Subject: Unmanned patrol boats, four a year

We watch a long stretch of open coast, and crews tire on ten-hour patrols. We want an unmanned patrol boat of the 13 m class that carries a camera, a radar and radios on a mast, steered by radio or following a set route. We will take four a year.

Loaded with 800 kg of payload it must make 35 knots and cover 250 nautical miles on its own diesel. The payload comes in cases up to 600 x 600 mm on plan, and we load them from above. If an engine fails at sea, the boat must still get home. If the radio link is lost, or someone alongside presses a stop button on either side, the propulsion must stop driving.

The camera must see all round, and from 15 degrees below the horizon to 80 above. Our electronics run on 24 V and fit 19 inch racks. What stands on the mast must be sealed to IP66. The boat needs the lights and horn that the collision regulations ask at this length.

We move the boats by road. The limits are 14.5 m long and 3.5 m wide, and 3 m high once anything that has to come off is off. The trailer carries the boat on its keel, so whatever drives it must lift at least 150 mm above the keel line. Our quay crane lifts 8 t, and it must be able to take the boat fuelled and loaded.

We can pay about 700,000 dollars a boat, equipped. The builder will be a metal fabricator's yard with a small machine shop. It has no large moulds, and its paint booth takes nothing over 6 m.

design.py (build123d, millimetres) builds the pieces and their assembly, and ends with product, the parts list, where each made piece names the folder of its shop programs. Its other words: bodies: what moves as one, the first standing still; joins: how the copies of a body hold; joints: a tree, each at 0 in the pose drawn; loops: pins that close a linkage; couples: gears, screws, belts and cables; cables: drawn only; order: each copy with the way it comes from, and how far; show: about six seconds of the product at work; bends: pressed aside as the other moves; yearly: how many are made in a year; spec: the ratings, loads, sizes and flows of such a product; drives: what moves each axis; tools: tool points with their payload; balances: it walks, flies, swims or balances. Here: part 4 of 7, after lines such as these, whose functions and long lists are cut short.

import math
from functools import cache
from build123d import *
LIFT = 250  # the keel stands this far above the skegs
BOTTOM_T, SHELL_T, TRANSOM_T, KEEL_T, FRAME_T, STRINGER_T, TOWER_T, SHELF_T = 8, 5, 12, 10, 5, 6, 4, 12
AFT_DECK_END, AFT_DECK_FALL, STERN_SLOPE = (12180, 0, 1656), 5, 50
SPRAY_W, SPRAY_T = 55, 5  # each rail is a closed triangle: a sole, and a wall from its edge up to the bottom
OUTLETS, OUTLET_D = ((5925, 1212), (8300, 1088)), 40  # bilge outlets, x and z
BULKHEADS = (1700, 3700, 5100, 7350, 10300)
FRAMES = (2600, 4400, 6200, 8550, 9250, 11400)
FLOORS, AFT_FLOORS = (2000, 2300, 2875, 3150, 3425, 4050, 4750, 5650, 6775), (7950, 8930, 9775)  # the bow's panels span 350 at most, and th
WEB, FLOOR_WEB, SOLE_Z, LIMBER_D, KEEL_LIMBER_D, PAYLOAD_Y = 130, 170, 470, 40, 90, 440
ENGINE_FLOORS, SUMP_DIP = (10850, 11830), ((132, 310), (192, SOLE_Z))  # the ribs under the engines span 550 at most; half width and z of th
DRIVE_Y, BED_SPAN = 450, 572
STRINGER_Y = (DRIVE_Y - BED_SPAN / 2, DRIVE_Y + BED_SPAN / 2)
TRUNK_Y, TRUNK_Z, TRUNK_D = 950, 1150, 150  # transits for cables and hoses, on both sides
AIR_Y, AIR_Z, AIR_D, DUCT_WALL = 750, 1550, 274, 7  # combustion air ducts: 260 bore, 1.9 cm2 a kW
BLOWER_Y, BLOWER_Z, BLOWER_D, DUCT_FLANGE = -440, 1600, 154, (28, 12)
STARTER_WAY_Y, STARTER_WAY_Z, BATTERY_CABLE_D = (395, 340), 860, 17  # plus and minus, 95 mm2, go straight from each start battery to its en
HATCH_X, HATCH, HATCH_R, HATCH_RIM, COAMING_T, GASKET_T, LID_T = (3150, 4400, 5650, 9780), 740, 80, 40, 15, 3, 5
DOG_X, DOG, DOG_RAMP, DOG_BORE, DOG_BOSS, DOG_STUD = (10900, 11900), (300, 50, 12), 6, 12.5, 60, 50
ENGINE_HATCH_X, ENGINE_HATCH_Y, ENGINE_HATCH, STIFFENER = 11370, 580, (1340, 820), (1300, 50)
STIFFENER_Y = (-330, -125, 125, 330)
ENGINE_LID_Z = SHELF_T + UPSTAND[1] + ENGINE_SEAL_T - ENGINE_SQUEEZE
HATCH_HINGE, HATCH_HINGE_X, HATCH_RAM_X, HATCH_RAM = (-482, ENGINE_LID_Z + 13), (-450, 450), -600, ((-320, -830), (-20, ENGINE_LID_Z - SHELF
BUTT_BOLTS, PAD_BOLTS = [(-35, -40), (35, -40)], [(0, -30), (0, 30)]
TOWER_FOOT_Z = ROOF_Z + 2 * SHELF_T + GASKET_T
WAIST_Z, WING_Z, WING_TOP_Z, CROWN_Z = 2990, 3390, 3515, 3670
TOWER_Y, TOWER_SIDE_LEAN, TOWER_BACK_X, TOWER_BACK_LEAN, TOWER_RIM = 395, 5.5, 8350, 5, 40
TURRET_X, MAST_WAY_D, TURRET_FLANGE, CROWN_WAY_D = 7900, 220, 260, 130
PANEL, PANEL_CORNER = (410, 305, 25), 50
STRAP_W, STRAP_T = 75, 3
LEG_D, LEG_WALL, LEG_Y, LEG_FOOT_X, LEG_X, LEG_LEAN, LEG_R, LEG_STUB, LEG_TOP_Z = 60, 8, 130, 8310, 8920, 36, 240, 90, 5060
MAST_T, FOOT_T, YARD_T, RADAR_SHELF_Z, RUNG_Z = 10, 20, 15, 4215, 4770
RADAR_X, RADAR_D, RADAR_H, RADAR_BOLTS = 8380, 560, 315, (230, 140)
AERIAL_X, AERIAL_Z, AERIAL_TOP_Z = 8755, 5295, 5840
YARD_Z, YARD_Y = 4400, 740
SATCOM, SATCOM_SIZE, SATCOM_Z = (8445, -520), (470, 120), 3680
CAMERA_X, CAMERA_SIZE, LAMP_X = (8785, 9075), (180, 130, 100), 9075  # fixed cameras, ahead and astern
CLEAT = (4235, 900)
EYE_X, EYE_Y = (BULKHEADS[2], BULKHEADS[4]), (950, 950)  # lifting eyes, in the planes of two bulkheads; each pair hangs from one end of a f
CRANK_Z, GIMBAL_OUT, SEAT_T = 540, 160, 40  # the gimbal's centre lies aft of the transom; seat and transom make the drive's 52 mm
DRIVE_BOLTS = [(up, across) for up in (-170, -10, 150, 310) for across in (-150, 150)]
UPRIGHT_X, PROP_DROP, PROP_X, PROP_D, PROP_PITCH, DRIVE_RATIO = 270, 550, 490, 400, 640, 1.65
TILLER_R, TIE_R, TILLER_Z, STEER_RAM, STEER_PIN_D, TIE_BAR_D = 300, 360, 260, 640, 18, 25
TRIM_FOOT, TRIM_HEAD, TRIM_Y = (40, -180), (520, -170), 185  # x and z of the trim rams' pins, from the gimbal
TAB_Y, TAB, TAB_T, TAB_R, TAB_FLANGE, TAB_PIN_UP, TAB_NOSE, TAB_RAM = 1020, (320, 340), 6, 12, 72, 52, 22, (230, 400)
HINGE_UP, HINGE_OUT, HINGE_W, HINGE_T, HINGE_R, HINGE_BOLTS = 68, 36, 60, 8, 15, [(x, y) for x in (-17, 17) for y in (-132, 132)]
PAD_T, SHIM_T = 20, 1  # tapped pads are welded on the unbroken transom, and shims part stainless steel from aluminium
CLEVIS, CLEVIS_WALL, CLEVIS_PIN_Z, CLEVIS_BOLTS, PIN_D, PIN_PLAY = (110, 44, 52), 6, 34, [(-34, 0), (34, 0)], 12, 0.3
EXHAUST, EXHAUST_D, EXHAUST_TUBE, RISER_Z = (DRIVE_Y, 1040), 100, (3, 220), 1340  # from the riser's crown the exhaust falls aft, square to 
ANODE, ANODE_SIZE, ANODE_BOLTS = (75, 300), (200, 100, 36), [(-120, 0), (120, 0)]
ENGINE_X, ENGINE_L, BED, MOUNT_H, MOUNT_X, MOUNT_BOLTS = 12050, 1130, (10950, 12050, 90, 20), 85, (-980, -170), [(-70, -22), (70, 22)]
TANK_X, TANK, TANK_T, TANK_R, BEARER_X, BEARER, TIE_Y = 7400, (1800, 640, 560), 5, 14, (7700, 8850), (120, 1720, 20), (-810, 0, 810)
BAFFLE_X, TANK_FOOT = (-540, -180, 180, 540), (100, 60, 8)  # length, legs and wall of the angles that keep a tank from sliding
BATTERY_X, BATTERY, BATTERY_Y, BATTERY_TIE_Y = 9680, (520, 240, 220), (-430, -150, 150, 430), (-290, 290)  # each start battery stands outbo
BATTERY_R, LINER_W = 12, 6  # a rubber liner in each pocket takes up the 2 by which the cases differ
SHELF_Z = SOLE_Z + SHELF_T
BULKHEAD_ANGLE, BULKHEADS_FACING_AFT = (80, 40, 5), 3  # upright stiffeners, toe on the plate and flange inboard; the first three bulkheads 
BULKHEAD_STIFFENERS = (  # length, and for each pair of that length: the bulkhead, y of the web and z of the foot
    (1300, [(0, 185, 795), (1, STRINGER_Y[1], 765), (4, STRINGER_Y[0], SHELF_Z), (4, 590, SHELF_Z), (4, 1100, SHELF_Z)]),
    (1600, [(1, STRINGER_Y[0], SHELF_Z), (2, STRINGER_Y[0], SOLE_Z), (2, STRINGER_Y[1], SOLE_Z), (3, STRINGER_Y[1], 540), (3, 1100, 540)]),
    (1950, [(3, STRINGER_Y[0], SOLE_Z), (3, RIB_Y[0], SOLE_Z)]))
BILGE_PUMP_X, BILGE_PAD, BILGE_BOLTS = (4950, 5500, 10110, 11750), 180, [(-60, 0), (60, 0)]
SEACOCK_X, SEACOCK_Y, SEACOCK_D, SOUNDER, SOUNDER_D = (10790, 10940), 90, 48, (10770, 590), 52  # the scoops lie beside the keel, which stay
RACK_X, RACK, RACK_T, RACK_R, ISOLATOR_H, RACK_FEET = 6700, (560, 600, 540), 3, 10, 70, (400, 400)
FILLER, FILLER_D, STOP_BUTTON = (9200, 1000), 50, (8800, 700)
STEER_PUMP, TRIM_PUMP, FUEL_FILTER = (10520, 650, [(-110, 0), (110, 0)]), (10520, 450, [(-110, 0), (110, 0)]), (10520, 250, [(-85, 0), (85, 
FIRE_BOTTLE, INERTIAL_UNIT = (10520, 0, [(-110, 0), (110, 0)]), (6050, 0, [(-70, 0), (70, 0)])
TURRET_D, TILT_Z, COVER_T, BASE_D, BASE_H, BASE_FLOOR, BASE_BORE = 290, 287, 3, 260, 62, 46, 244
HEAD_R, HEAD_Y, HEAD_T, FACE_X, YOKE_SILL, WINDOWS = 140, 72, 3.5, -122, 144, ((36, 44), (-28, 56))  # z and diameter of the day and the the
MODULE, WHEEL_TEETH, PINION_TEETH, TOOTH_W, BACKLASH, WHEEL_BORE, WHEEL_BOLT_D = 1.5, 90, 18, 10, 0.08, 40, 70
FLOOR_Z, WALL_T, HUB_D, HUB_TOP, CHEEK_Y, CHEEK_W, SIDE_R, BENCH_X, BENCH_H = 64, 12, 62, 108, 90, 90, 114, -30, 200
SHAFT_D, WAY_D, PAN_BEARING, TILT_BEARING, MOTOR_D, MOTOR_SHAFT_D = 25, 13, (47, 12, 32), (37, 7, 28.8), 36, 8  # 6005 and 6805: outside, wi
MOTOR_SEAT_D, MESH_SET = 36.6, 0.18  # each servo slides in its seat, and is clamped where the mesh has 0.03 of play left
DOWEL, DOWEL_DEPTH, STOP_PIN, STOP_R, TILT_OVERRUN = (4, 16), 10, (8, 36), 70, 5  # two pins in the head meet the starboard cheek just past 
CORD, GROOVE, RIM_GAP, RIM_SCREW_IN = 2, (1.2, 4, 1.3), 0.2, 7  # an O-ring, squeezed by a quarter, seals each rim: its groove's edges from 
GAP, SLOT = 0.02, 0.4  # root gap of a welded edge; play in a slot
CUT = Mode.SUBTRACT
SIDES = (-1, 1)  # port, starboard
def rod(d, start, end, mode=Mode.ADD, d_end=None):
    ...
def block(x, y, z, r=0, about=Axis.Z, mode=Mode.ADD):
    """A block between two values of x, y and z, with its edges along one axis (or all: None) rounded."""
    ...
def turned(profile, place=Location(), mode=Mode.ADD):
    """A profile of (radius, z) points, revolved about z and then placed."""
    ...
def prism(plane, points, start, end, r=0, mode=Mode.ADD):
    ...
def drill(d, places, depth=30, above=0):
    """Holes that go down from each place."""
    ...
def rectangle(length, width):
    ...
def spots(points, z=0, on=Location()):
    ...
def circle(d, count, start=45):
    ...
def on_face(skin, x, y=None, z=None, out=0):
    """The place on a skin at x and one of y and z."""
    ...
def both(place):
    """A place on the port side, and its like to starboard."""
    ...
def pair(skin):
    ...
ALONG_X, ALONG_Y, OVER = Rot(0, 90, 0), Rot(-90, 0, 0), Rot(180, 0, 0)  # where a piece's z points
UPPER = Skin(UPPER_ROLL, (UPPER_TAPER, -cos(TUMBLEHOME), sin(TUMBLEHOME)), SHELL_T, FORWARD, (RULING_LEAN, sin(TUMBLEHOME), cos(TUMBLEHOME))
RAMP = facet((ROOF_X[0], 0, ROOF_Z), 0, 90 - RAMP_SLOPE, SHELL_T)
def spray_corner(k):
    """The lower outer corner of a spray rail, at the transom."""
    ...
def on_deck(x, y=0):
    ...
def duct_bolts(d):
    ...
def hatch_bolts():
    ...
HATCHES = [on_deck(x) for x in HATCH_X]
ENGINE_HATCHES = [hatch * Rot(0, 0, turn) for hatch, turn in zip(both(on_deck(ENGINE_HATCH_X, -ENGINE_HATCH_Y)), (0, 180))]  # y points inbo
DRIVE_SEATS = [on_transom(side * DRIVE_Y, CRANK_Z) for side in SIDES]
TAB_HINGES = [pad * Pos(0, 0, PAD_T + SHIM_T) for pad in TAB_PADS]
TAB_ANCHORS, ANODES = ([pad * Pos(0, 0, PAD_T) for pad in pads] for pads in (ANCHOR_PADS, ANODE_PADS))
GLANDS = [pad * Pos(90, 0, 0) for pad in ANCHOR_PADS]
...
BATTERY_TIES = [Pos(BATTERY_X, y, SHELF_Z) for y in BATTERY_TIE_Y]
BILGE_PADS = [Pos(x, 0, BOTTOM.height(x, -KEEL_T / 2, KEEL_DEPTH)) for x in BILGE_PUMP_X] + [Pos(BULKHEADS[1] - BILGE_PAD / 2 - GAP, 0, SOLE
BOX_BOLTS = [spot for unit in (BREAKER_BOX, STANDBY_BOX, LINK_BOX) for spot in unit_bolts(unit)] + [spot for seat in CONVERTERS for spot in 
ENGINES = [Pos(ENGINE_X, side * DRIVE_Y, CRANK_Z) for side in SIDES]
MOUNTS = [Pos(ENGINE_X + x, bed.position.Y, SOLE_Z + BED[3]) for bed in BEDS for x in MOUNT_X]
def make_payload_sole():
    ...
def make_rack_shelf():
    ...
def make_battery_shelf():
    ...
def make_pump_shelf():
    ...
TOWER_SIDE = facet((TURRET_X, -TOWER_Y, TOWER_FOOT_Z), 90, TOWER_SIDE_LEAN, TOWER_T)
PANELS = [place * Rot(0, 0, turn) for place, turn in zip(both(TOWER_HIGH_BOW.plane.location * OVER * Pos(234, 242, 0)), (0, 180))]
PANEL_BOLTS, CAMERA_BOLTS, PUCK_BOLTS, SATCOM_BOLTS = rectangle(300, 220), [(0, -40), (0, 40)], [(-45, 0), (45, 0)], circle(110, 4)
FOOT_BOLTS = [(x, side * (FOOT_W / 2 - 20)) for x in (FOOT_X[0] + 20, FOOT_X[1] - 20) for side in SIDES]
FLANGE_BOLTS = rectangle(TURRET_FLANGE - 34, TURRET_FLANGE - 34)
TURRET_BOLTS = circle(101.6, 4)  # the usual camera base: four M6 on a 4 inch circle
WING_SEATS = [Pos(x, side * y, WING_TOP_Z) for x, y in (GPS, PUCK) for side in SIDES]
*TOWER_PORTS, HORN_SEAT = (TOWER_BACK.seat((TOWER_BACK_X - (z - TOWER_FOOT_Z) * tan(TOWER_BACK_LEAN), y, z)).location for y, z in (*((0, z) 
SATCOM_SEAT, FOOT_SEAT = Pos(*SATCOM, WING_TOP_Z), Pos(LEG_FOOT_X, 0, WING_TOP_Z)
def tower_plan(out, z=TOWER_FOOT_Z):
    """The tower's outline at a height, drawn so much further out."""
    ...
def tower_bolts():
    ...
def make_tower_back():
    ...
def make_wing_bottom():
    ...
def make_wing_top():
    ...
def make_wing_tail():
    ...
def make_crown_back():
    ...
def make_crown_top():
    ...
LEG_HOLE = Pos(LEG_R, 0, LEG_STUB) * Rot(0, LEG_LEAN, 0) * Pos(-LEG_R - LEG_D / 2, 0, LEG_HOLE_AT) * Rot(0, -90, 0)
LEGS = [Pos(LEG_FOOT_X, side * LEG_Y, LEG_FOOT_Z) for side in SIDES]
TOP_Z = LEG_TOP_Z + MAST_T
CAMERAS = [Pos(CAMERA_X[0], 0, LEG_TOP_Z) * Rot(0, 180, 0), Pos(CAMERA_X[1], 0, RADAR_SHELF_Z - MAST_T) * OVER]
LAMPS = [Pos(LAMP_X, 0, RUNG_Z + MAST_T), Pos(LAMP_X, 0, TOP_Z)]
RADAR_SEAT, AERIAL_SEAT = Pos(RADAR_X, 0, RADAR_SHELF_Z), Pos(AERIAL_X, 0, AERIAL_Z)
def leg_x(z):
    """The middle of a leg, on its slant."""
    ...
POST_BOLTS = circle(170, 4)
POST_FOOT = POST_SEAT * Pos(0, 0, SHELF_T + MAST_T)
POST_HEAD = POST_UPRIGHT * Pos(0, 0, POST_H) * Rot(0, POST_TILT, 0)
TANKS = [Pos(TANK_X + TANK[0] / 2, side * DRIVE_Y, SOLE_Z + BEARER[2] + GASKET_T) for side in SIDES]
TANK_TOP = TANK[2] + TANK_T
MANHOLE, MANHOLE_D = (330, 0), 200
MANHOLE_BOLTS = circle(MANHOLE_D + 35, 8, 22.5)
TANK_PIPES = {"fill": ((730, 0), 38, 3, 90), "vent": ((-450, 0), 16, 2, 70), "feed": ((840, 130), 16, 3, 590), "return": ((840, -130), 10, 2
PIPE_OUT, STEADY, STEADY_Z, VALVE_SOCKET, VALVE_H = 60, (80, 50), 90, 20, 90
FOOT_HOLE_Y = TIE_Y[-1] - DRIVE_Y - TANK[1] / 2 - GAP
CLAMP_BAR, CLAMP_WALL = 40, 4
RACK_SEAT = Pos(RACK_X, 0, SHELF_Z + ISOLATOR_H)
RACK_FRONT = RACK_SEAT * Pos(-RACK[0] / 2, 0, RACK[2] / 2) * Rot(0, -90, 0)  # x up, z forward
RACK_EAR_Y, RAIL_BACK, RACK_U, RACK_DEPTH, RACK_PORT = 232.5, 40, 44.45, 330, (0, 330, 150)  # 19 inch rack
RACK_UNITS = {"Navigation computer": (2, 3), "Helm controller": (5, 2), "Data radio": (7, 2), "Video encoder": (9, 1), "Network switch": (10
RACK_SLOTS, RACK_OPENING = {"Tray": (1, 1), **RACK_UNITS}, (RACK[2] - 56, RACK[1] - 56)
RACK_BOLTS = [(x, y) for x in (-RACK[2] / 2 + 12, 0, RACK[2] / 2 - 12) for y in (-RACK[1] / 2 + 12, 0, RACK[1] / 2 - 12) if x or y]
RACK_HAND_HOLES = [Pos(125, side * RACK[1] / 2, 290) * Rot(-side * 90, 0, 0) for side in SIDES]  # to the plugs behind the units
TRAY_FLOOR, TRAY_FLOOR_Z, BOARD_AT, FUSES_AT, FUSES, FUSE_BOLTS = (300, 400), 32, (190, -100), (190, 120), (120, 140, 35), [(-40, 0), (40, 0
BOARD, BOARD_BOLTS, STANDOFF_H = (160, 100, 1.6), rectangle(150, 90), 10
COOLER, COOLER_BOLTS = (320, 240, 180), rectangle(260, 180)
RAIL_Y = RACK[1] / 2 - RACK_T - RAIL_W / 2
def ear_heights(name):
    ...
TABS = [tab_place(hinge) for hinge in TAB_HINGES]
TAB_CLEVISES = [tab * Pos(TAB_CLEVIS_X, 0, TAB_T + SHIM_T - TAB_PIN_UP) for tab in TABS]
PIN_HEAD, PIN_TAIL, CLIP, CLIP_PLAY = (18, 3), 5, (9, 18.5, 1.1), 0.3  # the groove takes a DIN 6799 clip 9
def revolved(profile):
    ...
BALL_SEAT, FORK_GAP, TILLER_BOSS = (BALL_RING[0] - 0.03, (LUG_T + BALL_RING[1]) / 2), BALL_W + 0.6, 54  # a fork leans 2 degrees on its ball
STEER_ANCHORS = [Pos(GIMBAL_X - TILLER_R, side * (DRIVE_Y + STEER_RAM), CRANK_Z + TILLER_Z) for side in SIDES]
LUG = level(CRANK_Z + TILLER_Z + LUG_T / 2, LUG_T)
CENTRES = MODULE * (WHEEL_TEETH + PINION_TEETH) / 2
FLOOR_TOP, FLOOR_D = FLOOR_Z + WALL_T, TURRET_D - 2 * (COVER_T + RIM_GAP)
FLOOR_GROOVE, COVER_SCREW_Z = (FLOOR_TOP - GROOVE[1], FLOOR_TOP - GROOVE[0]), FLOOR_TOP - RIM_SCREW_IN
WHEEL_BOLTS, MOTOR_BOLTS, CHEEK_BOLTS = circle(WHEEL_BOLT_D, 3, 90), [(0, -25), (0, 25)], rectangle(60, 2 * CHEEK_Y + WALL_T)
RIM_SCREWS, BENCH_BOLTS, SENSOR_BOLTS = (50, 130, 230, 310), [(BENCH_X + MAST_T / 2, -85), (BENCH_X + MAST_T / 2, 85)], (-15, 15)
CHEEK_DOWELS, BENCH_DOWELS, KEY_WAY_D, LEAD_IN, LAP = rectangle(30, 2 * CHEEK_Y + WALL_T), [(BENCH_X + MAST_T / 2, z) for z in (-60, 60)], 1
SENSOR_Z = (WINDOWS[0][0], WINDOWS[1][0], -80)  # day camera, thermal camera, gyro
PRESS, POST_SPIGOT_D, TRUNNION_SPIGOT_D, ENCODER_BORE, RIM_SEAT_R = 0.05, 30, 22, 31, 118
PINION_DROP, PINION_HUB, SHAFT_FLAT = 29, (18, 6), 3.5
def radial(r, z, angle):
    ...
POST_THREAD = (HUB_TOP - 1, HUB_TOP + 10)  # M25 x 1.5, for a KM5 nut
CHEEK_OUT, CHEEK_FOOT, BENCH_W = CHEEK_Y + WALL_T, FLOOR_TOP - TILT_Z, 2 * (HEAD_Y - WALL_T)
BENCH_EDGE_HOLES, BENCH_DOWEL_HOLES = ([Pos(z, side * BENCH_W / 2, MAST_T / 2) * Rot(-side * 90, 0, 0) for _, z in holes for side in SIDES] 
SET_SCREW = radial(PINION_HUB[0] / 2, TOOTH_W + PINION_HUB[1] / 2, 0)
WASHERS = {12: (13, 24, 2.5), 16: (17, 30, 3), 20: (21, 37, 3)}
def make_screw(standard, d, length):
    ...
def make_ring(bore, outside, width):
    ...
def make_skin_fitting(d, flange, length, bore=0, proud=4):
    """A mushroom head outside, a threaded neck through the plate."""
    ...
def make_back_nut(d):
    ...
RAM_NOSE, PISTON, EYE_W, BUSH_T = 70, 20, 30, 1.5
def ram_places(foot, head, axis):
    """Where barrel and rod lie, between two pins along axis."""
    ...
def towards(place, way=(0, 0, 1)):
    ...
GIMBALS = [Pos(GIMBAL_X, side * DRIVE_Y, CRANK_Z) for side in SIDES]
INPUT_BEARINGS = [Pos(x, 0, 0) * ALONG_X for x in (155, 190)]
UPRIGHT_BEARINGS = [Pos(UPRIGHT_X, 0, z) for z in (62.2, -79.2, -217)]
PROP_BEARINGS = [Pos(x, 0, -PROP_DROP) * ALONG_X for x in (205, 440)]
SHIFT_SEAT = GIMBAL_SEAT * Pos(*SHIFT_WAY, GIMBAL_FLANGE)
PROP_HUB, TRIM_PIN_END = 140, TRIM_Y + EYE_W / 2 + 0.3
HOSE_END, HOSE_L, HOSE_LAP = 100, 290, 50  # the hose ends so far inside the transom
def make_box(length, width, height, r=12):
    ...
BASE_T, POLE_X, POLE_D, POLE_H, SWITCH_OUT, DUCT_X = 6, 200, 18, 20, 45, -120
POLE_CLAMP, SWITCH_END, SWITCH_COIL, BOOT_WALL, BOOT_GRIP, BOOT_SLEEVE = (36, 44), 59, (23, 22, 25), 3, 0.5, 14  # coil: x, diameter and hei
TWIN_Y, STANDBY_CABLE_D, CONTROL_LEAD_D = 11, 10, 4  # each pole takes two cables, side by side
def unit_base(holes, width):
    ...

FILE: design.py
def make_duct_unit(d, length, fan=False):
    r, (rim_w, rim_t) = d / 2, DUCT_FLANGE
    with BuildPart() as part:
        turned([(r - DUCT_WALL, -45), (r - 0.5, -45), (r - 0.5, 0), (r + rim_w, 0), (r + rim_w, rim_t), (r, rim_t), (r, length), (r - DUCT_WALL, length)])
        block((2 - r, r - 2), (-1.5, 1.5), (-30, length - 10))
        block((r - 3, r + 55), (-35, 35), (25, 105), 8)
        if fan:
            rod(d * 0.4, (0, 0, length / 2), (0, 0, length - 5))
        drill(6, spots(duct_bolts(d), rim_t), rim_t)
    return part.part


def make_fuel_valve():
    with BuildPart() as part:
        rod(28, (0, 0, -VALVE_SOCKET), (0, 0, 10))
        block((-22, 22), (-20, 20), (10, 60), 6)
        rod(44, (20, 0, 35), (80, 0, 35))  # coil
        rod(12, (0, 0, 60), (0, 0, VALVE_H))
        drill(TANK_PIPES["feed"][1], [Location()], VALVE_SOCKET)
    return part.part


def make_cabinet(unit, width, height):
    with BuildPart() as part:
        unit_base(unit[2], width)
        block((unit[2][0][0] + 22, unit[2][1][0] - 22), (-width / 2, width / 2), (BASE_T, height), 12)
        rod(width / 2, (unit[2][0][0] / 2, 0, height), (unit[2][0][0] / 2, 0, height + 12))
    return part.part


def make_bilge_pump():
    with BuildPart() as part:
        unit_base(BILGE_BOLTS, 90)
        turned([(0, BASE_T), (44, BASE_T), (44, 50), (36, 60), (36, 135), (0, 145)])
    return part.part


def make_battery():
    with BuildPart() as part:
        add(make_box(*BATTERY, BATTERY_R))
        for side in SIDES:
            rod(POLE_D, (side * POLE_X, 0, BATTERY[2]), (side * POLE_X, 0, BATTERY[2] + POLE_H))
    return part.part


def clamp_shape(switch, out=0, mode=Mode.ADD):
    """A pole clamp's outside, grown by so much."""
    (length, width), (x, d, height) = POLE_CLAMP, SWITCH_COIL
    block((-length / 2 - out, SWITCH_END + out), (-width / 2 - out, width / 2 + out), (0, POLE_H + max(out, 0)), 6 + out, mode=mode)
    if switch:
        rod(d + 2 * out, (x, 0, POLE_H), (x, 0, POLE_H + height + max(out, 0)), mode)


def make_pole_clamp(switch=False):
    with BuildPart() as part:
        clamp_shape(switch)
        drill(POLE_D, [Pos(0, 0, POLE_H)], POLE_H)
    return part.part


def make_pole_boot():
    """Covers a clamp or a switch down to the battery's lid, with a sleeve round each cable."""
    with BuildPart() as part:
        clamp_shape(True, BOOT_WALL)
        for side in SIDES:
            rod(BATTERY_CABLE_D + 2 * BOOT_WALL, (SWITCH_OUT, side * TWIN_Y, POLE_H), (SWITCH_OUT, side * TWIN_Y, POLE_H + BOOT_SLEEVE))
        clamp_shape(True, -BOOT_GRIP, CUT)
        drill(BATTERY_CABLE_D, spots([(SWITCH_OUT, side * TWIN_Y) for side in SIDES], POLE_H), 0, BOOT_SLEEVE)
        drill(CONTROL_LEAD_D, [Pos(SWITCH_COIL[0], 0, POLE_H + SWITCH_COIL[2])], 0, BOOT_WALL)
    return part.part


def make_seacock():
    with BuildPart() as part:
        turned([(0, 40), (SEACOCK_D / 2, 40), (SEACOCK_D / 2, 0), (50, 0), (50, 12), (34, 16), (34, 120), (62, 135), (62, 280), (68, 280), (68, 300), (0, 305)])
        block((30, 150), (-10, 10), (70, 82), 5)
    return part.part


def make_isolator():
    with BuildPart() as part:
        unit_base(ISOLATOR_BOLTS, 26)
        block((-55, 55), (-13, 13), (ISOLATOR_H - 16, ISOLATOR_H))
        for x in (-45, -20, 20, 45):
            add(Pos(x, 0, ISOLATOR_H / 2 - 1) * ALONG_X * Solid.make_torus(ISOLATOR_H / 2 - 7, 4))
        drill(8, [Pos(0, 0, ISOLATOR_H)], 16)
    return part.part


def make_rack_unit(name):
    """From the rails' front face: x aft."""
    low, high = (RACK_U * n for n in (RACK_UNITS[name][0], sum(RACK_UNITS[name])))
    with BuildPart() as part:
        block((-3, 0), (-241.3, 241.3), (low + 0.4, high - 0.4))
        block((0, RACK_DEPTH), (-218, 218), (low + 1, high - 1))
        for side in SIDES:
            block((-25, -3), (side * 195 - 5, side * 195 + 5), (low + 8, high - 8))
        drill(6.6, [Pos(0, side * RACK_EAR_Y, z) * ALONG_X for z in ear_heights(name) for side in SIDES], 3)
    return part.part


def make_tapped_box(size, holes, d, r=12):
    with BuildPart() as part:
        add(make_box(*size, r))
        drill(d, [spot * OVER for spot in spots(holes)], 2.5 * d)
    return part.part


def make_intake_box():
    with BuildPart() as part:
        block((-335, 335), (-240, 240), (-90, 0), 30)
        block((-320, 320), (-228, 228), (-30, 1), 20, mode=CUT)
        for k in range(-7, 8):
            block((k * 40 - 2, k * 40 + 2), (-229, 229), (-31, -6))
        drill(AIR_D - 2 * DUCT_WALL, [Pos(DUCT_X, 0, -31)], 60)
    return part.part


def make_drain_box():
    with BuildPart() as part:
        block((-110, 110), (-90, 90), (-60, 0), 15)
        block((-98, 98), (-78, 78), (-55, 1), 10, mode=CUT)
        drill(40, [Pos(70, 0, -54)])
    return part.part


def make_anode():
    with BuildPart() as part:
        unit_base(ANODE_BOLTS, 40)
        add(make_box(*ANODE_SIZE, 20))
    return part.part


def make_butt_foot():
    """The fixed half of a hatch hinge, about its pin."""
    down = SHELF_T - HATCH_HINGE[1]
    with BuildPart() as part:
        block((-55, 55), (-55, -17), (down, down + BASE_T), 8)
        for side in SIDES:
            block(sorted((side * 25.3, side * 50)), (-25, 0), (down, 0))
            rod(28, (side * 25.3, 0, 0), (side * 50, 0, 0))
        rod(14, (-50, 0, 0), (50, 0, 0))
        drill(9, spots(BUTT_BOLTS, down + BASE_T), BASE_T)
    return part.part


def make_butt_leaf():
    lid = ENGINE_LID_Z + LID_T - HATCH_HINGE[1]
    with BuildPart() as part:
        rod(28, (-25, 0, 0), (25, 0, 0))
        block((-25, 25), (0, 150), (lid, lid + 8))
        rod(14.1, (-26, 0, 0), (26, 0, 0), CUT)
    return part.part


# ---------------------------------------------------------------- on deck and mast
def make_cleat():
    with BuildPart() as part:
        for side in SIDES:
            block((side * 45 - 20, side * 45 + 20), (-16, 16), (0, 38), 12)
        block((-125, 125), (-14, 14), (32, 52), 8, None)
    return part.part


def make_lifting_eye():
    with BuildPart() as part:
        prism(Plane.XZ, [(-70, 0), (70, 0), (25, 58), (-25, 58)], -7, 7)
        rod(28, (0, -8, 28), (0, 8, 28), CUT)
    return part.part


def make_panel():
    (w, h, t), c = PANEL, PANEL_CORNER
    with BuildPart() as part:
        prism(Plane.XY, [(-w / 2, -h / 2), (w / 2, -h / 2), (w / 2, h / 2 - c), (w / 2 - c, h / 2), (c - w / 2, h / 2), (-w / 2, h / 2 - c)], 0, t, 8)
        drill(6, [spot * OVER for spot in spots(PANEL_BOLTS)], 15)
    return part.part


STRAP_Z = (WAIST_Z + 8, WAIST_Z + 8 + STRAP_W)


def make_strap():
    with BuildPart() as part:
        for out, mode in ((STRAP_T, Mode.ADD), (0.02, CUT)):
            rings = [Wire.make_polygon([(x, y, z) for x, y in tower_plan(out, z)]) for z in STRAP_Z]
            add(Solid.make_loft(rings, True), mode=mode)
        buckle = on_face(TOWER_SIDE, TOWER_BACK_X - 160, z=sum(STRAP_Z) / 2, out=1)
        add(buckle * make_box(170, 90, 40))
    return part.part


def make_dome(d, height, holes):
    with BuildPart() as part:
        turned([(0, 0), (d / 2, 0), (d / 2, height * 0.3), (d * 0.36, height * 0.7), (d * 0.15, height), (0, height)])
        drill(6.6, spots(holes, height), height)
        drill(12, spots(holes, height), height - BASE_T)
    return part.part


def make_flat_terminal(size, holes, crown):
    length, width, height = size
    with BuildPart() as part:
        for z, inset in ((0, 70), (height * 0.25, 0), (height * 0.8, crown / 3), (height, crown)):
            with BuildSketch(Plane.XY.offset(z)):
                RectangleRounded(length - 2 * inset, width - 2 * inset, 45)
        loft(ruled=True)
        drill(8, [spot * OVER for spot in spots(holes)], 20)
    return part.part


RADOME_Z = 58


def make_radar_base():
    r = RADAR_D / 2
    with BuildPart() as part:
        turned([(0, 0), (r - 100, 0), (r, RADOME_Z - 6), (r, RADOME_Z), (r - 10, RADOME_Z), (r - 105, 24), (45, 24), (45, 90), (10.05, 90), (10.05, 30), (18, 30), (18, 24), (0, 24)])
        block((50, 130), (-30, 30), (20, 80), 10)  # motor
        drill(8, [spot * OVER for spot in spots(rectangle(*RADAR_BOLTS))], 16)
    return part.part


def make_radar_scanner():
    with BuildPart() as part:
        turned([(0, 24.2), (17, 24.2), (17, 29.8), (10, 29.8), (10, 90.2), (40, 90.2), (40, 110), (0, 110)])
        block((-25, 25), (-215, 215), (105, 260), 12)
    return part.part


def make_radome():
    with BuildPart() as part:
        for inset, mode in ((0, Mode.ADD), (4, CUT)):
            with BuildSketch(Plane.XZ) as section:
                Polygon((0, RADOME_Z), (RADAR_D / 2 - inset, RADOME_Z), (RADAR_D / 2 - 42 - inset, RADAR_H - inset), (0, RADAR_H - inset), align=None)
                fillet(section.vertices().group_by(Axis.Y)[-1].sort_by(Axis.X)[-1], 30 - inset)
            revolve(axis=Axis.Z, mode=mode)
    return part.part


def make_fixed_camera():
    with BuildPart() as part:
        add(make_tapped_box(CAMERA_SIZE, CAMERA_BOLTS, 6, 15))
        for y in (-30, 30):
            rod(44, (CAMERA_SIZE[0] / 2 - 8, y, 55), (CAMERA_SIZE[0] / 2, y, 55), CUT)
    return part.part


def make_lamp(d, height):
    with BuildPart() as part:
        turned([(0, 0), (52, 0), (52, 20), (d / 2, 26), (d / 2, height - 30), (d / 2 + 4, height - 26), (d / 2 - 8, height), (0, height)])
        drill(6, [spot * OVER for spot in spots(CAMERA_BOLTS)], 15)
    return part.part


def make_aerial_cluster():
    with BuildPart() as part:
        turned([(0, 0), (78, 0), (84, 30), (84, 60), (70, 72), (0, 72)])
        for x, y in circle(136, 4, -32):
            rod(22, (x, y, 60), (x, y, AERIAL_TOP_Z - AERIAL_Z))
        drill(6, [spot * OVER for spot in spots(CAMERA_BOLTS)], 15)
    return part.part


def make_yard_aerial():
    with BuildPart() as part:
        rod(46, (0, 0, 0), (0, 0, 44))
        rod(36, (0, 0, 22), (260, 0, 22))
        drill(8, [OVER], 20)
    return part.part


def make_stop_button():
    return revolved([(0, 42), (14, 40), (20, 34), (20, 26), (10, 24), (10, 12), (15, 12), (15, 0), (11, 0), (11, -45), (0, -45)])


# ---------------------------------------------------------------- in the turret
def make_servo():
    with BuildPart() as part:
        rod(MOTOR_D - 0.04, (0, 0, -WALL_T), (0, 0, 58))
        block((-19, 19), (-31, 31), (0, 5), 8)
        drill(4.5, spots(MOTOR_BOLTS, 5))
        turned([(0, -WALL_T), (4.06, -WALL_T), (4.06, 0), (13, 0), (13, 10), (0, 10)], mode=CUT)
    return part.part


def make_servo_shaft():
    """From its tip, with a flat for the set screw."""
    r = MOTOR_SHAFT_D / 2 - 0.01
    with BuildPart() as part:
        turned([(0, 0), (r, 0), (r, PINION_DROP + 0.1), (12.5, PINION_DROP + 0.1), (12.5, PINION_DROP + 9.9), (0, PINION_DROP + 9.9)])
        block((SHAFT_FLAT, r + 1), (-r, r), (0, TOOTH_W + PINION_HUB[1]), mode=CUT)
    return part.part


def make_lock_nut():
    with BuildPart() as part:
        turned([(SHAFT_D / 2, 0), (16, 0), (19, 2), (19, 7), (SHAFT_D / 2, 7)])
        with PolarLocations(19, 4):
            Box(4, 5, 20, mode=CUT)
    return part.part


def make_slip_ring():
    return revolved([(2.5, -24), (WAY_D / 2 - 0.05, -24), (WAY_D / 2 - 0.05, 0), (11, 0), (11, 2), (4.05, 2), (4.05, -18), (2.5, -18)])


def make_slip_rotor():
    with BuildPart() as part:
        turned([(0, -17.9), (4, -17.9), (4, 2.1), (7, 2.1), (7, 6), (0, 6)])
        block((-30, 0), (-5, 5), (3.5, 6))
        block((-30, -25), (-5, 5), (HUB_TOP - POST_THREAD[1], 6))
    return part.part


def make_pan_seal():
    r, top = BASE_BORE / 2, FLOOR_Z - BASE_FLOOR
    return revolved([(r - 6, 0), (r, 0), (r, top - 4), (r - 2, top - 4), (r + 3, top), (r + 1, top), (r - 6, top - 5)])


def make_tilt_seal():
    r = SIDE_R - 8
    return revolved([(r, 0), (r + 5, 0), (r + 5, 1.2), (r + 2, 1.2), (r + 6, 3), (r + 4.5, 3), (r, 1.5)])


def make_sensor(size, lens):
    """A camera block on the bench, looking along z."""
    with BuildPart() as part:
        add(make_tapped_box(size, [(0, y) for y in SENSOR_BOLTS], 4, 6))
        if lens:
            rod(lens, (0, 0, size[2]), (0, 0, -FACE_X + BENCH_X - 8))
    return part.part


# ---------------------------------------------------------------- where everything lies
AFLOAT = Pos(0, 0, LIFT)


def moved(places, *shift):
    return [place * Pos(*shift) for place in places]


def pattern(places, points, z=0, turn=Location()):
    return [spot * turn for place in places for spot in spots(points, z, place)]


def abreast(*offsets):
    return [Pos(0, side * y, 0) for y in offsets for side in SIDES]


def behind(places, thick):
    return [place * Pos(0, 0, -thick) * OVER for place in places]


def clips(pins, grip, clip=CLIP):
    return moved(pins, 0, 0, -grip - CLIP_PLAY - 0.025 - clip[2])


def on_web(x):
    """The starboard and the port half of a face flat."""
    return [Pos(x + FRAME_T / 2, 0, 0) * Rot(0, 0, turn) for turn in (0, 180)]


def stiffener_places(k):
    (web, _, wall), (length, pairs) = BULKHEAD_ANGLE, BULKHEAD_STIFFENERS[k]
    return [on_web(BULKHEADS[j])[j < BULKHEADS_FACING_AFT] * Pos(-FRAME_T / 2 - web, 0, z + length / 2) * turn * Pos(0, -y - wall / 2, 0) for j, y, z in pairs for turn in (Location(), OVER)]


RAIL_CAPS = [Pos(x + SPRAY_T / 2, -side * y, z) * Rot(0, 0, 90 + 90 * side) for side in SIDES for x, y, z in map(spray_corner, (0, 1))]
ENGINE_FLOOR_PLACES = [Pos(x - ENGINE_FLOORS[0], 0, 0) * place for x in ENGINE_FLOORS for place in pair(station(ENGINE_FLOORS[0]))]
SUMP_FLATS = [Pos(x + FRAME_T / 2, side * DRIVE_Y, 0) for x in (*ENGINE_FLOORS, FRAMES[-1]) for side in SIDES]
CLEATS = both(on_deck(CLEAT[0], -CLEAT[1])) + both(on_deck(AFT_DECK_END[0] + 150, -STRINGER_Y[1]))
LIFTING_EYES = [place * Rot(0, 0, 90) for x, y in zip(EYE_X, EYE_Y) for place in both(on_deck(x + FRAME_T / 2, -y))]
OUTLET_PLACES = [place for seat in OUTLET_SEATS for place in both(seat)] + [BOW_OUTLET_SEAT]
INTAKES = moved(both(on_face(UPPER, 8185, z=2035)), 0, 0, -SHELL_T)
DRAINS = moved(both(on_face(UPPER, 7175, z=2020)), 0, 0, -SHELL_T)
TRANSITS = [Pos(x, side * TRUNK_Y, TRUNK_Z) * Rot(0, -90, 0) for x in BULKHEADS[2:] for side in SIDES] + [RACK_SEAT * Pos(RACK[0] / 2, *RACK_PORT[:2]) * ALONG_X]
LID_Z = SHELF_T + GASKET_T
BUTTS = [hatch * Pos(x, *HATCH_HINGE) for hatch in ENGINE_HATCHES for x in HATCH_HINGE_X]
STIFFENERS = pattern(ENGINE_HATCHES, [(0, y) for y in STIFFENER_Y], ENGINE_LID_Z - STIFFENER[1])
CROSS_BARS = pattern(ENGINE_HATCHES, [(side * ((STIFFENER[0] + LID_T) / 2 + GAP), 0) for side in SIDES], ENGINE_LID_Z - STIFFENER[1], Rot(0, 0, 90))

DOG_TOPS = moved(DOG_SEATS, 0, 0, DOG_Z + DOG[2])
RAM_PADS = [head * OVER for head in HATCH_RAM_HEADS]
ENGINE_LIDS = [ENGINE_HATCHES[0] * Pos(0, 0, ENGINE_LID_Z), ENGINE_HATCHES[1] * Pos(0, 0, ENGINE_LID_Z + LID_T) * Rot(0, 180, 0)]
BEARERS = [Pos(x, 0, SOLE_Z) * Rot(0, 0, 90) for x in BEARER_X]
TANK_PADS = [Pos(x, side * DRIVE_Y, SOLE_Z + BEARER[2]) * Rot(0, 0, 90) for x in BEARER_X for side in SIDES]
TANK_FEET = [Pos(x, side * (TIE_Y[-1] - FOOT_HOLE_Y), SOLE_Z + BEARER[2]) * Rot(0, 0, 90 - 90 * side) for side in SIDES for x in BEARER_X]
FOOT_TIES = moved(TANK_FEET, 0, FOOT_HOLE_Y, TANK_FOOT[2])
TANK_CLAMPS = moved(BEARERS, 0, 0, BEARER[2] + GASKET_T + TANK_TOP)
TANK_TIES = pattern(TANK_CLAMPS, [(y, 0) for y in TIE_Y], CLAMP_BAR)
BATTERIES = [Pos(BATTERY_X, y, SHELF_Z) for y in BATTERY_Y]
PLUS_POLES, MINUS_POLES = ([battery * Rot(0, 0, turn) * Pos(POLE_X, 0, BATTERY[2]) for battery in BATTERIES] for turn in (0, 180))
BATTERY_CLAMPS = [tie * Pos(0, 0, BATTERY[2]) * Rot(0, 0, 90) for tie in BATTERY_TIES]
TIE_TOPS = TANK_TIES + moved(BATTERY_CLAMPS, 0, 0, CLAMP_BAR)
TANK_ROD, BATTERY_ROD = 650, 295
MANHOLES = moved(TANKS, *MANHOLE, TANK_TOP)
SENDERS = moved(MANHOLES, 0, 0, LID_Z + LID_T)
FUEL_VALVES = moved(TANKS, *TANK_PIPES["feed"][0], TANK_TOP + PIPE_OUT)
RAILS = [RACK_FRONT * Pos(0, 0, -RAIL_BACK - MAST_T) * Pos(0, RAIL_Y, 0), RACK_FRONT * Pos(0, 0, -RAIL_BACK) * OVER * Pos(0, RAIL_Y, 0)]
RACK_FACE = RACK_SEAT * Pos(RAIL_BACK - RACK[0] / 2, 0, 0)
RACK_ROOF = RACK_SEAT * Pos(0, 0, RACK[2])
TRAY_SEAT = RACK_FACE * Pos(0, 0, TRAY_FLOOR_Z)
BOARD_SEAT, FUSE_SEAT = TRAY_SEAT * Pos(*BOARD_AT, STANDOFF_H), TRAY_SEAT * Pos(*FUSES_AT, RACK_T)
STANDOFFS = spots(BOARD_BOLTS, -STANDOFF_H, BOARD_SEAT)
INSPECTION_PORTS = [RACK_SEAT * hole for hole in RACK_HAND_HOLES] + [*TOWER_PORTS, FOREPEAK_PORT]
YARD = Pos(leg_x(YARD_Z), 0, YARD_Z)
YARD_AERIALS = [YARD * Pos(-YARD_T / 2, side * (YARD_Y - 25), 50) * Rot(0, -90, 0) * Rot(0, 0, -side * 33) for side in SIDES]
GROMMETS = [*(leg * LEG_HOLE for leg in LEGS), Pos(LEG_X, LEG_Y, TOP_Z)]
SATCOM_HEAD = SATCOM_SEAT * Pos(0, 0, SATCOM_Z - WING_TOP_Z)

CLEVISES = TAB_ANCHORS + TAB_CLEVISES + HATCH_RAM_FEET + HATCH_RAM_HEADS
CLEVIS_EYES = moved(CLEVISES, 0, 0, CLEVIS_PIN_Z)
TILLERS = moved(GIMBALS, 0, 0, TILLER_Z)
TILLER_EYES = moved(TILLERS, -TILLER_R, 0, 0)
TIE_EYES = moved(TILLERS, -TIE_R, 0, 0)
TIE_BAR = ram_places(*(eye.position for eye in TIE_EYES), Vector(0, 0, 1))
CLEVIS_PINS = moved([eye * ALONG_Y for eye in CLEVIS_EYES], 0, 0, CLEVIS[1] / 2)
STEERING_PINS = moved(STEER_ANCHORS + TILLER_EYES + TIE_EYES, 0, 0, CLEVIS[1] / 2)
BALL_JOINTS = [lug * STEER_ANCHORS[0] for lug in pair(LUG)] + TILLER_EYES + TIE_EYES  # the starboard lug lies upside down
TAB_PINS = [tab * ALONG_Y for tab in TABS]
TAB_PIN_ENDS = [pin * turn for pin in TAB_PINS for turn in (Location(), OVER)]
TRIM_ENDS = [[gimbal * Pos(x, k * TRIM_Y, z) for x, z in (TRIM_FOOT, TRIM_HEAD)] for gimbal in GIMBALS for k in SIDES]
TRIM_NUTS = [gimbal * Pos(x, k * TRIM_PIN_END, z) * Rot(-k * 90, 0, 0) for gimbal in GIMBALS for k in SIDES for x, z in (TRIM_FOOT, TRIM_HEAD)]
TRIM_RAMS = [ram_places(foot.position, head.position, Vector(0, 1, 0)) for foot, head in TRIM_ENDS]
STEERING_RAMS = [ram_places(foot.position, head.position, Vector(0, 0, 1)) for foot, head in zip(STEER_ANCHORS, TILLER_EYES)]
TAB_RAMS = [ram_places(foot.position, head.position, towards(foot, (0, 1, 0))) for foot, head in zip(CLEVIS_EYES[:2], CLEVIS_EYES[2:4])]
HATCH_RAMS = [ram_places(foot.position, head.position, towards(foot, (0, 1, 0))) for foot, head in zip(CLEVIS_EYES[4:6], CLEVIS_EYES[6:])]
PROP_SHAFTS = [gimbal * Pos(0, 0, -PROP_DROP) * ALONG_X for gimbal in GIMBALS]
UPRIGHTS = moved(GIMBALS, UPRIGHT_X, 0, 0)
CLUTCH_GEARS = [upright * turn for upright in UPRIGHTS for turn in (Location(), OVER)]  # the port drive engages its upper gear, the starboard drive its lower
DRIVE_BEARINGS = [gimbal * place for gimbal in GIMBALS for place in INPUT_BEARINGS + UPRIGHT_BEARINGS + PROP_BEARINGS]
EXHAUST_PIPES = [outlet * Pos(0, 0, -HOSE_END - 60) * Rot(0, 0, 180) for outlet in EXHAUSTS]
EXHAUST_HOSES = moved(EXHAUSTS, 0, 0, -HOSE_END - HOSE_L)
SHIFT_ACTUATORS = moved(ENGINES, -380, 220, 430)
SHIFT_SEATS = [gimbal * SHIFT_SEAT for gimbal in GIMBALS]
EXHAUST_FLAPS = moved(EXHAUST_PIPES, 0, 0, EXHAUST_TUBE[1] - 38)
HOSE_CLAMPS = [hose * Pos(0, 0, z) for hose in EXHAUST_HOSES for z in (27, 4, HOSE_L - 47, HOSE_L - 24)] + moved(EXHAUST_FLAPS, 0, 0, 3)

CROWN = Pos(TURRET_X, 0, CROWN_Z)
TURRET = CROWN * Pos(0, 0, MAST_T)
HEAD = TURRET * Pos(0, 0, TILT_Z)
SIDEWAYS = [HEAD * Rot(0, 0, turn) * Rot(90, 0, 0) for turn in (0, 180)]
HEAD_SIDES = moved([SIDEWAYS[0], HEAD * ALONG_Y], 0, 0, HEAD_Y - WALL_T)
SERVO_SEATS = [TURRET * Pos(CENTRES, 0, FLOOR_TOP), HEAD * ALONG_Y * Pos(CENTRES, 0, WALL_T - HEAD_Y)]
SERVOS = moved(SERVO_SEATS, -MESH_SET, 0, 0)
CHEEKS = [side * Pos(0, 0, CHEEK_OUT) * Rot(0, 180, 0) for side in SIDEWAYS]
PINIONS = [servo * Pos(0, 0, -PINION_DROP) * Rot(0, 0, 180 / PINION_TEETH) for servo in SERVOS]
SET_SCREWS = [pinion * SET_SCREW * Pos(0, 0, SHAFT_FLAT + 5 - PINION_HUB[0] / 2) for pinion in PINIONS]
WHEELS = [TURRET * Pos(0, 0, BASE_FLOOR), HEAD * ALONG_Y * Pos(0, 0, -CHEEK_Y) * Rot(0, 0, 180)]
PAN_BEARINGS = [TURRET * Pos(0, 0, z) for z in (FLOOR_Z, HUB_TOP - PAN_BEARING[1])]
TILT_BEARINGS = moved(SIDEWAYS, 0, 0, CHEEK_Y)
ENCODER_RINGS = [TURRET * Pos(0, 0, FLOOR_Z - 6.5), SIDEWAYS[1] * Pos(0, 0, CHEEK_OUT + 1.5)]
ENCODER_HEADS = [TURRET * Pos(-37, 0, FLOOR_Z) * OVER, SIDEWAYS[1] * Pos(0, -37, CHEEK_OUT) * Rot(0, 0, 90)]
BENCH = HEAD * Pos(BENCH_X + MAST_T, 0, 0) * Rot(0, -90, 0)
DOWELS = moved(spots(CHEEK_DOWELS, FLOOR_TOP, TURRET) + [BENCH * hole for hole in BENCH_DOWEL_HOLES], 0, 0, -DOWEL[1] / 2)
SENSORS = [BENCH * Pos(SENSOR_Z[0], 0, MAST_T), BENCH * Pos(SENSOR_Z[1], 0, MAST_T), BENCH * Pos(SENSOR_Z[2], 0, 0) * OVER]
GLASSES = [HEAD * Pos(FACE_X, 0, z) * ALONG_X for z, _ in WINDOWS]

# Washers bridge the slots of the engine mounts and feet, and spread the transom bolts' load on the drive seats. They are the same parts as on tank feet, trim rams and tie rods
MOUNT_WASHERS, ENGINE_WASHERS = pattern(MOUNTS, MOUNT_BOLTS, 8), moved(MOUNTS, 0, 0, MOUNT_H + 25)
TRANSOM_WASHERS = pattern(DRIVE_SEATS, DRIVE_BOLTS, -TRANSOM_T - SEAT_T, OVER)

# Screws: standard, diameter, length, and where their heads bear. Those in tapped holes go in with thread locker, or with sealant where they pass the skin.
SCREWS = {
    "Hatch screw": ("ISO7380", 8, 20, pattern(HATCHES, hatch_bolts(), COAMING_T + GASKET_T + LID_T)),
    "Hinge screw": ("ISO4762", 8, 16, pattern(BUTTS, BUTT_BOLTS, SHELF_T - HATCH_HINGE[1] + BASE_T)),
    "Tower screw": ("ISO4762", 8, 25, spots(tower_bolts(), TOWER_FOOT_Z)),
    "Foot bolt": ("ISO4017", 8, 30, pattern([FOOT_SEAT], FOOT_BOLTS, FOOT_T)),
    "Mast bolt": ("ISO4017", 8, 20, pattern([SATCOM_SEAT], SATCOM_BOLTS, MAST_T) + pattern([POST_FOOT], POST_BOLTS)),
    "Radar bolt": ("ISO4017", 8, 25, pattern([RADAR_SEAT], rectangle(*RADAR_BOLTS), -MAST_T, OVER)),
    "Terminal bolt": ("ISO4017", 8, 25, pattern([SATCOM_HEAD], SATCOM_BOLTS, -MAST_T, OVER) + pattern([POST_HEAD], POST_BOLTS, 0, OVER) + behind(YARD_AERIALS, YARD_T)),
    "Fitting screw": ("ISO4762", 6, 20, pattern(CAMERAS + LAMPS + [AERIAL_SEAT], CAMERA_BOLTS, -MAST_T, OVER)),
    "Antenna screw": ("ISO4762", 6, 16, pattern(WING_SEATS, PUCK_BOLTS, BASE_T)),
    "Panel screw": ("ISO4762", 6, 16, pattern(PANELS, PANEL_BOLTS, -TOWER_T, OVER)),
    "Turret screw": ("ISO4762", 6, 20, pattern([TURRET], TURRET_BOLTS, -MAST_T, OVER)),
    "Flange screw": ("ISO4762", 6, 20, pattern([TURRET], FLANGE_BOLTS)),
    "Duct screw": ("ISO4762", 6, 16, pattern(DAMPERS, duct_bolts(AIR_D), -FRAME_T, OVER) + pattern([BLOWER], duct_bolts(BLOWER_D), -FRAME_T, OVER)),
    "Transom bolt": ("ISO4017", 12, 70, moved(TRANSOM_WASHERS, 0, 0, WASHERS[12][2])),
    "Mount bolt": ("ISO4017", 12, 30, moved(MOUNT_WASHERS, 0, 0, WASHERS[12][2])),
    "Engine bolt": ("ISO4017", 16, 55, moved(ENGINE_WASHERS, 0, 0, WASHERS[16][2])),
    "Tab hinge screw": ("ISO4762", 8, 25, pattern(TAB_HINGES, HINGE_BOLTS, HINGE_T)),
    "Clevis screw": ("ISO4762", 8, 16, pattern(TAB_ANCHORS + HATCH_RAM_FEET + HATCH_RAM_HEADS, CLEVIS_BOLTS, CLEVIS_WALL)),
    "Pad screw": ("ISO7380", 8, 16, pattern(RAM_PADS, PAD_BOLTS, SHELF_T + LID_T)),
    "Tab screw": ("ISO7380", 8, 25, pattern(TAB_CLEVISES, CLEVIS_BOLTS, -TAB_T - SHIM_T, OVER)),
    "Anode screw": ("ISO4762", 8, 20, pattern(ANODES, ANODE_BOLTS, BASE_T)),
    "Unit screw": ("ISO4762", 8, 16, moved([spot for unit in (STEER_PUMP, TRIM_PUMP, FUEL_FILTER) for spot in unit_bolts(unit, SIDES)]
                                           + [spot for unit in (FIRE_BOTTLE, INERTIAL_UNIT) for spot in unit_bolts(unit)] + BOX_BOLTS
                                           + pattern(moved(BILGE_PADS, 0, 0, SHELF_T), BILGE_BOLTS) + pattern(ISOLATORS, ISOLATOR_BOLTS), 0, 0, BASE_T)),
    "Manhole screw": ("ISO4762", 6, 16, pattern(SENDERS, MANHOLE_BOLTS)),
    "Rack screw": ("ISO4762", 8, 16, pattern([RACK_SEAT], rectangle(*RACK_FEET), RACK_T)),
    "Ear screw": ("ISO7380", 6, 12, [RACK_FACE * Pos(-3, side * RACK_EAR_Y, z) * Rot(0, -90, 0) for name in RACK_SLOTS for z in ear_heights(name) for side in SIDES]),
    "Door screw": ("ISO7380", 6, 12, pattern([RACK_FRONT], RACK_BOLTS, 8 + GASKET_T + RACK_T)),
    "Cooler screw": ("ISO7380", 6, 12, pattern([RACK_ROOF], COOLER_BOLTS, 0, OVER)),
    "Fuse screw": ("ISO7380", 4, 10, pattern([FUSE_SEAT], FUSE_BOLTS, -RACK_T, OVER)),
    "Board screw": ("ISO4762", 3, 8, moved(STANDOFFS, 0, 0, STANDOFF_H + BOARD[2])),
    "Wheel screw": ("ISO10642", 4, 20, pattern(WHEELS, WHEEL_BOLTS, TOOTH_W)),
    "Servo screw": ("ISO4762", 4, 16, pattern(SERVO_SEATS, MOTOR_BOLTS, 5)),
    "Cheek screw": ("ISO4762", 5, 20, pattern([TURRET], CHEEK_BOLTS, FLOOR_Z, OVER)),
    "Bench screw": ("ISO4762", 4, 20, pattern(HEAD_SIDES, BENCH_BOLTS, WALL_T)),
    "Sensor screw": ("ISO4762", 4, 16, pattern(SENSORS, [(0, y) for y in SENSOR_BOLTS], -MAST_T, OVER)),
    "Shell screw": ("ISO4762", 4, 12, [side * radial(RIM_SEAT_R, RIM_SCREW_IN, angle) for side in HEAD_SIDES for angle in RIM_SCREWS]),
    "Cover screw": ("ISO7380", 4, 10, [TURRET * radial(TURRET_D / 2, COVER_SCREW_Z, angle) for angle in RIM_SCREWS]),
}
# Fittings through a plate: thread, head, length, bore, height of the head, the plate's thickness, places.
FITTINGS = {"Bilge outlet": (OUTLET_D, 80, 45, 28, 6, SHELL_T, OUTLET_PLACES), "Fuel filler": (FILLER_D, 90, 70, 0, 5, SHELL_T, FILLERS), "Depth sounder": (SOUNDER_D, 80, 80, 0, 5, BOTTOM_T, [SOUNDER_SEAT]),
            "Cable gland": (24, 36, 30, 11, 18, TRANSOM_T, GLANDS), "Level sender": (24, 60, 540, 0, 25, LID_T, SENDERS),
            "Bulkhead gland": (24, 36, 25, 17, 12, FRAME_T, BULKHEAD_GLANDS), "Drain plug": (24, 40, 25, 0, 5, TRANSOM_T, [DRAIN_PLUG_SEAT]),
            **{name: (d, d + 16, 45, 0, 14, SHELL_T, DECK_PANEL[name]) for name, d in (("Reset button", 22), ("Main switch", 22), ("Shore socket", 48))}}


def tank_pipes(kind):
    return moved(TANKS, *TANK_PIPES[kind][0], TANK_TOP + PIPE_OUT - TANK_PIPES[kind][3])


def copies(piece, places):
    return [AFLOAT * place * piece for place in places]


def screws(name):
    return copies(make_screw(*SCREWS[name][:3]), SCREWS[name][3])


def bushes(ram, rams):
    """One in each eye, or in each cheek of a fork."""
    *_, bore, forked = ram
    length = (CLEVIS[1] - FORK_GAP) / 2 if forked else EYE_W
    starts = (-CLEVIS[1] / 2, CLEVIS[1] / 2 - length) if forked else (-length / 2,)
    return copies(make_ring(bore, bore + 2 * BUSH_T, length), [eye * ALONG_Y * Pos(0, 0, z) for eyes in rams for eye in eyes for z in starts])


def fittings(name):
    return copies(make_skin_fitting(*FITTINGS[name][:5]), FITTINGS[name][6])


def back_nuts(name):
    return copies(make_back_nut(FITTINGS[name][0]), behind(FITTINGS[name][6], FITTINGS[name][5]))


if __name__ == "__main__":
    assembly = Compound(children=[
        AFLOAT * make_keel_bar(),  # Keel bar-1
        AFLOAT * make_stem_bar(),  # Stem bar-1
        AFLOAT * make_port_bottom(),  # Port bottom-1
        AFLOAT * make_starboard_bottom(),  # Starboard bottom-1
        AFLOAT * make_port_chine(),  # Port chine-1
        AFLOAT * make_starboard_chine(),  # Starboard chine-1
        AFLOAT * make_port_side(),  # Port side-1
        AFLOAT * make_starboard_side(),  # Starboard side-1
        AFLOAT * make_port_upper_side(),  # Port upper side-1
        AFLOAT * make_starboard_upper_side(),  # Starboard upper side-1
        AFLOAT * make_transom(),  # Transom-1
        AFLOAT * make_foredeck(),  # Foredeck-1
        AFLOAT * make_plinth_front(),  # Plinth front-1
        AFLOAT * make_roof(),  # Roof-1
        AFLOAT * make_deckhouse_back(),  # Deckhouse back-1
        AFLOAT * make_aft_deck(),  # Aft deck-1
        AFLOAT * make_stern_plate(),  # Stern plate-1
        AFLOAT * make_port_upper_spray_rail(),  # Port upper spray rail-1
        AFLOAT * make_port_lower_spray_rail(),  # Port lower spray rail-1
        AFLOAT * make_starboard_upper_spray_rail(),  # Starboard upper spray rail-1
        AFLOAT * make_starboard_lower_spray_rail(),  # Starboard lower spray rail-1
        AFLOAT * make_port_upper_rail_wall(),  # Port upper rail wall-1
        AFLOAT * make_port_lower_rail_wall(),  # Port lower rail wall-1
        AFLOAT * make_starboard_upper_rail_wall(),  # Starboard upper rail wall-1
        AFLOAT * make_starboard_lower_rail_wall(),  # Starboard lower rail wall-1
        *copies(make_rail_cap(), RAIL_CAPS),  # Rail cap
        AFLOAT * make_port_rub_rail(),  # Port rub rail-1
        AFLOAT * make_starboard_rub_rail(),  # Starboard rub rail-1
        AFLOAT * make_bulkhead_1(),  # Bulkhead 1-1
        AFLOAT * make_bulkhead_2(),  # Bulkhead 2-1
        AFLOAT * make_bulkhead_3(),  # Bulkhead 3-1
        AFLOAT * make_bulkhead_4(),  # Bulkhead 4-1
        AFLOAT * make_bulkhead_5(),  # Bulkhead 5-1
        AFLOAT * make_frame_1(),  # Frame 1-1
        AFLOAT * make_frame_2(),  # Frame 2-1
        AFLOAT * make_frame_3(),  # Frame 3-1
        AFLOAT * make_frame_4(),  # Frame 4-1
        AFLOAT * make_frame_5(),  # Frame 5-1
        AFLOAT * make_frame_6(),  # Frame 6-1
        AFLOAT * make_floor_1(),  # Floor 1-1
        AFLOAT * make_floor_2(),  # Floor 2-1
        AFLOAT * make_floor_3(),  # Floor 3-1
        AFLOAT * make_floor_4(),  # Floor 4-1
        AFLOAT * make_floor_5(),  # Floor 5-1
        AFLOAT * make_floor_6(),  # Floor 6-1
        AFLOAT * make_floor_7(),  # Floor 7-1
        AFLOAT * make_floor_8(),  # Floor 8-1
        AFLOAT * make_floor_9(),  # Floor 9-1
        *copies(make_aft_floor(), [Pos(x - AFT_FLOORS[0], 0, 0) for x in AFT_FLOORS]),  # Aft floor

        *copies(make_engine_floor(), ENGINE_FLOOR_PLACES),  # Engine floor
        *copies(make_sump_flat(), SUMP_FLATS),  # Sump flat
        *copies(make_frame_flat_1(), on_web(FRAMES[0])),  # Frame flat 1
        *copies(make_frame_flat_2(), on_web(FRAMES[1])),  # Frame flat 2
        *copies(make_frame_flat_3(), on_web(FRAMES[2])),  # Frame flat 3
        *copies(make_frame_flat_4(), on_web(FRAMES[3])),  # Frame flat 4
        *copies(make_frame_flat_5(), on_web(FRAMES[4])),  # Frame flat 5
        *copies(make_frame_flat_6(), on_web(FRAMES[5])),  # Frame flat 6
        *copies(make_bulkhead_stiffener_1(), stiffener_places(0)),  # Bulkhead stiffener 1
        *copies(make_bulkhead_stiffener_2(), stiffener_places(1)),  # Bulkhead stiffener 2
        *copies(make_bulkhead_stiffener_3(), stiffener_places(2)),  # Bulkhead stiffener 3
        AFLOAT * make_payload_sole(),  # Payload sole-1
        AFLOAT * make_rack_shelf(),  # Rack shelf-1
        AFLOAT * make_battery_shelf(),  # Battery shelf-1
        AFLOAT * make_pump_shelf(),  # Pump shelf-1
        AFLOAT * make_tower_back(),  # Tower back-1
        AFLOAT * make_wing_bottom(),  # Wing bottom-1
        AFLOAT * make_wing_top(),  # Wing top-1
        AFLOAT * make_wing_tail(),  # Wing tail-1
        AFLOAT * make_crown_back(),  # Crown back-1
        AFLOAT * make_crown_top(),  # Crown top-1
        AFLOAT * make_strap(),  # Strap-1
        *copies(make_ramp(), pair(RAMP)),  # Ramp
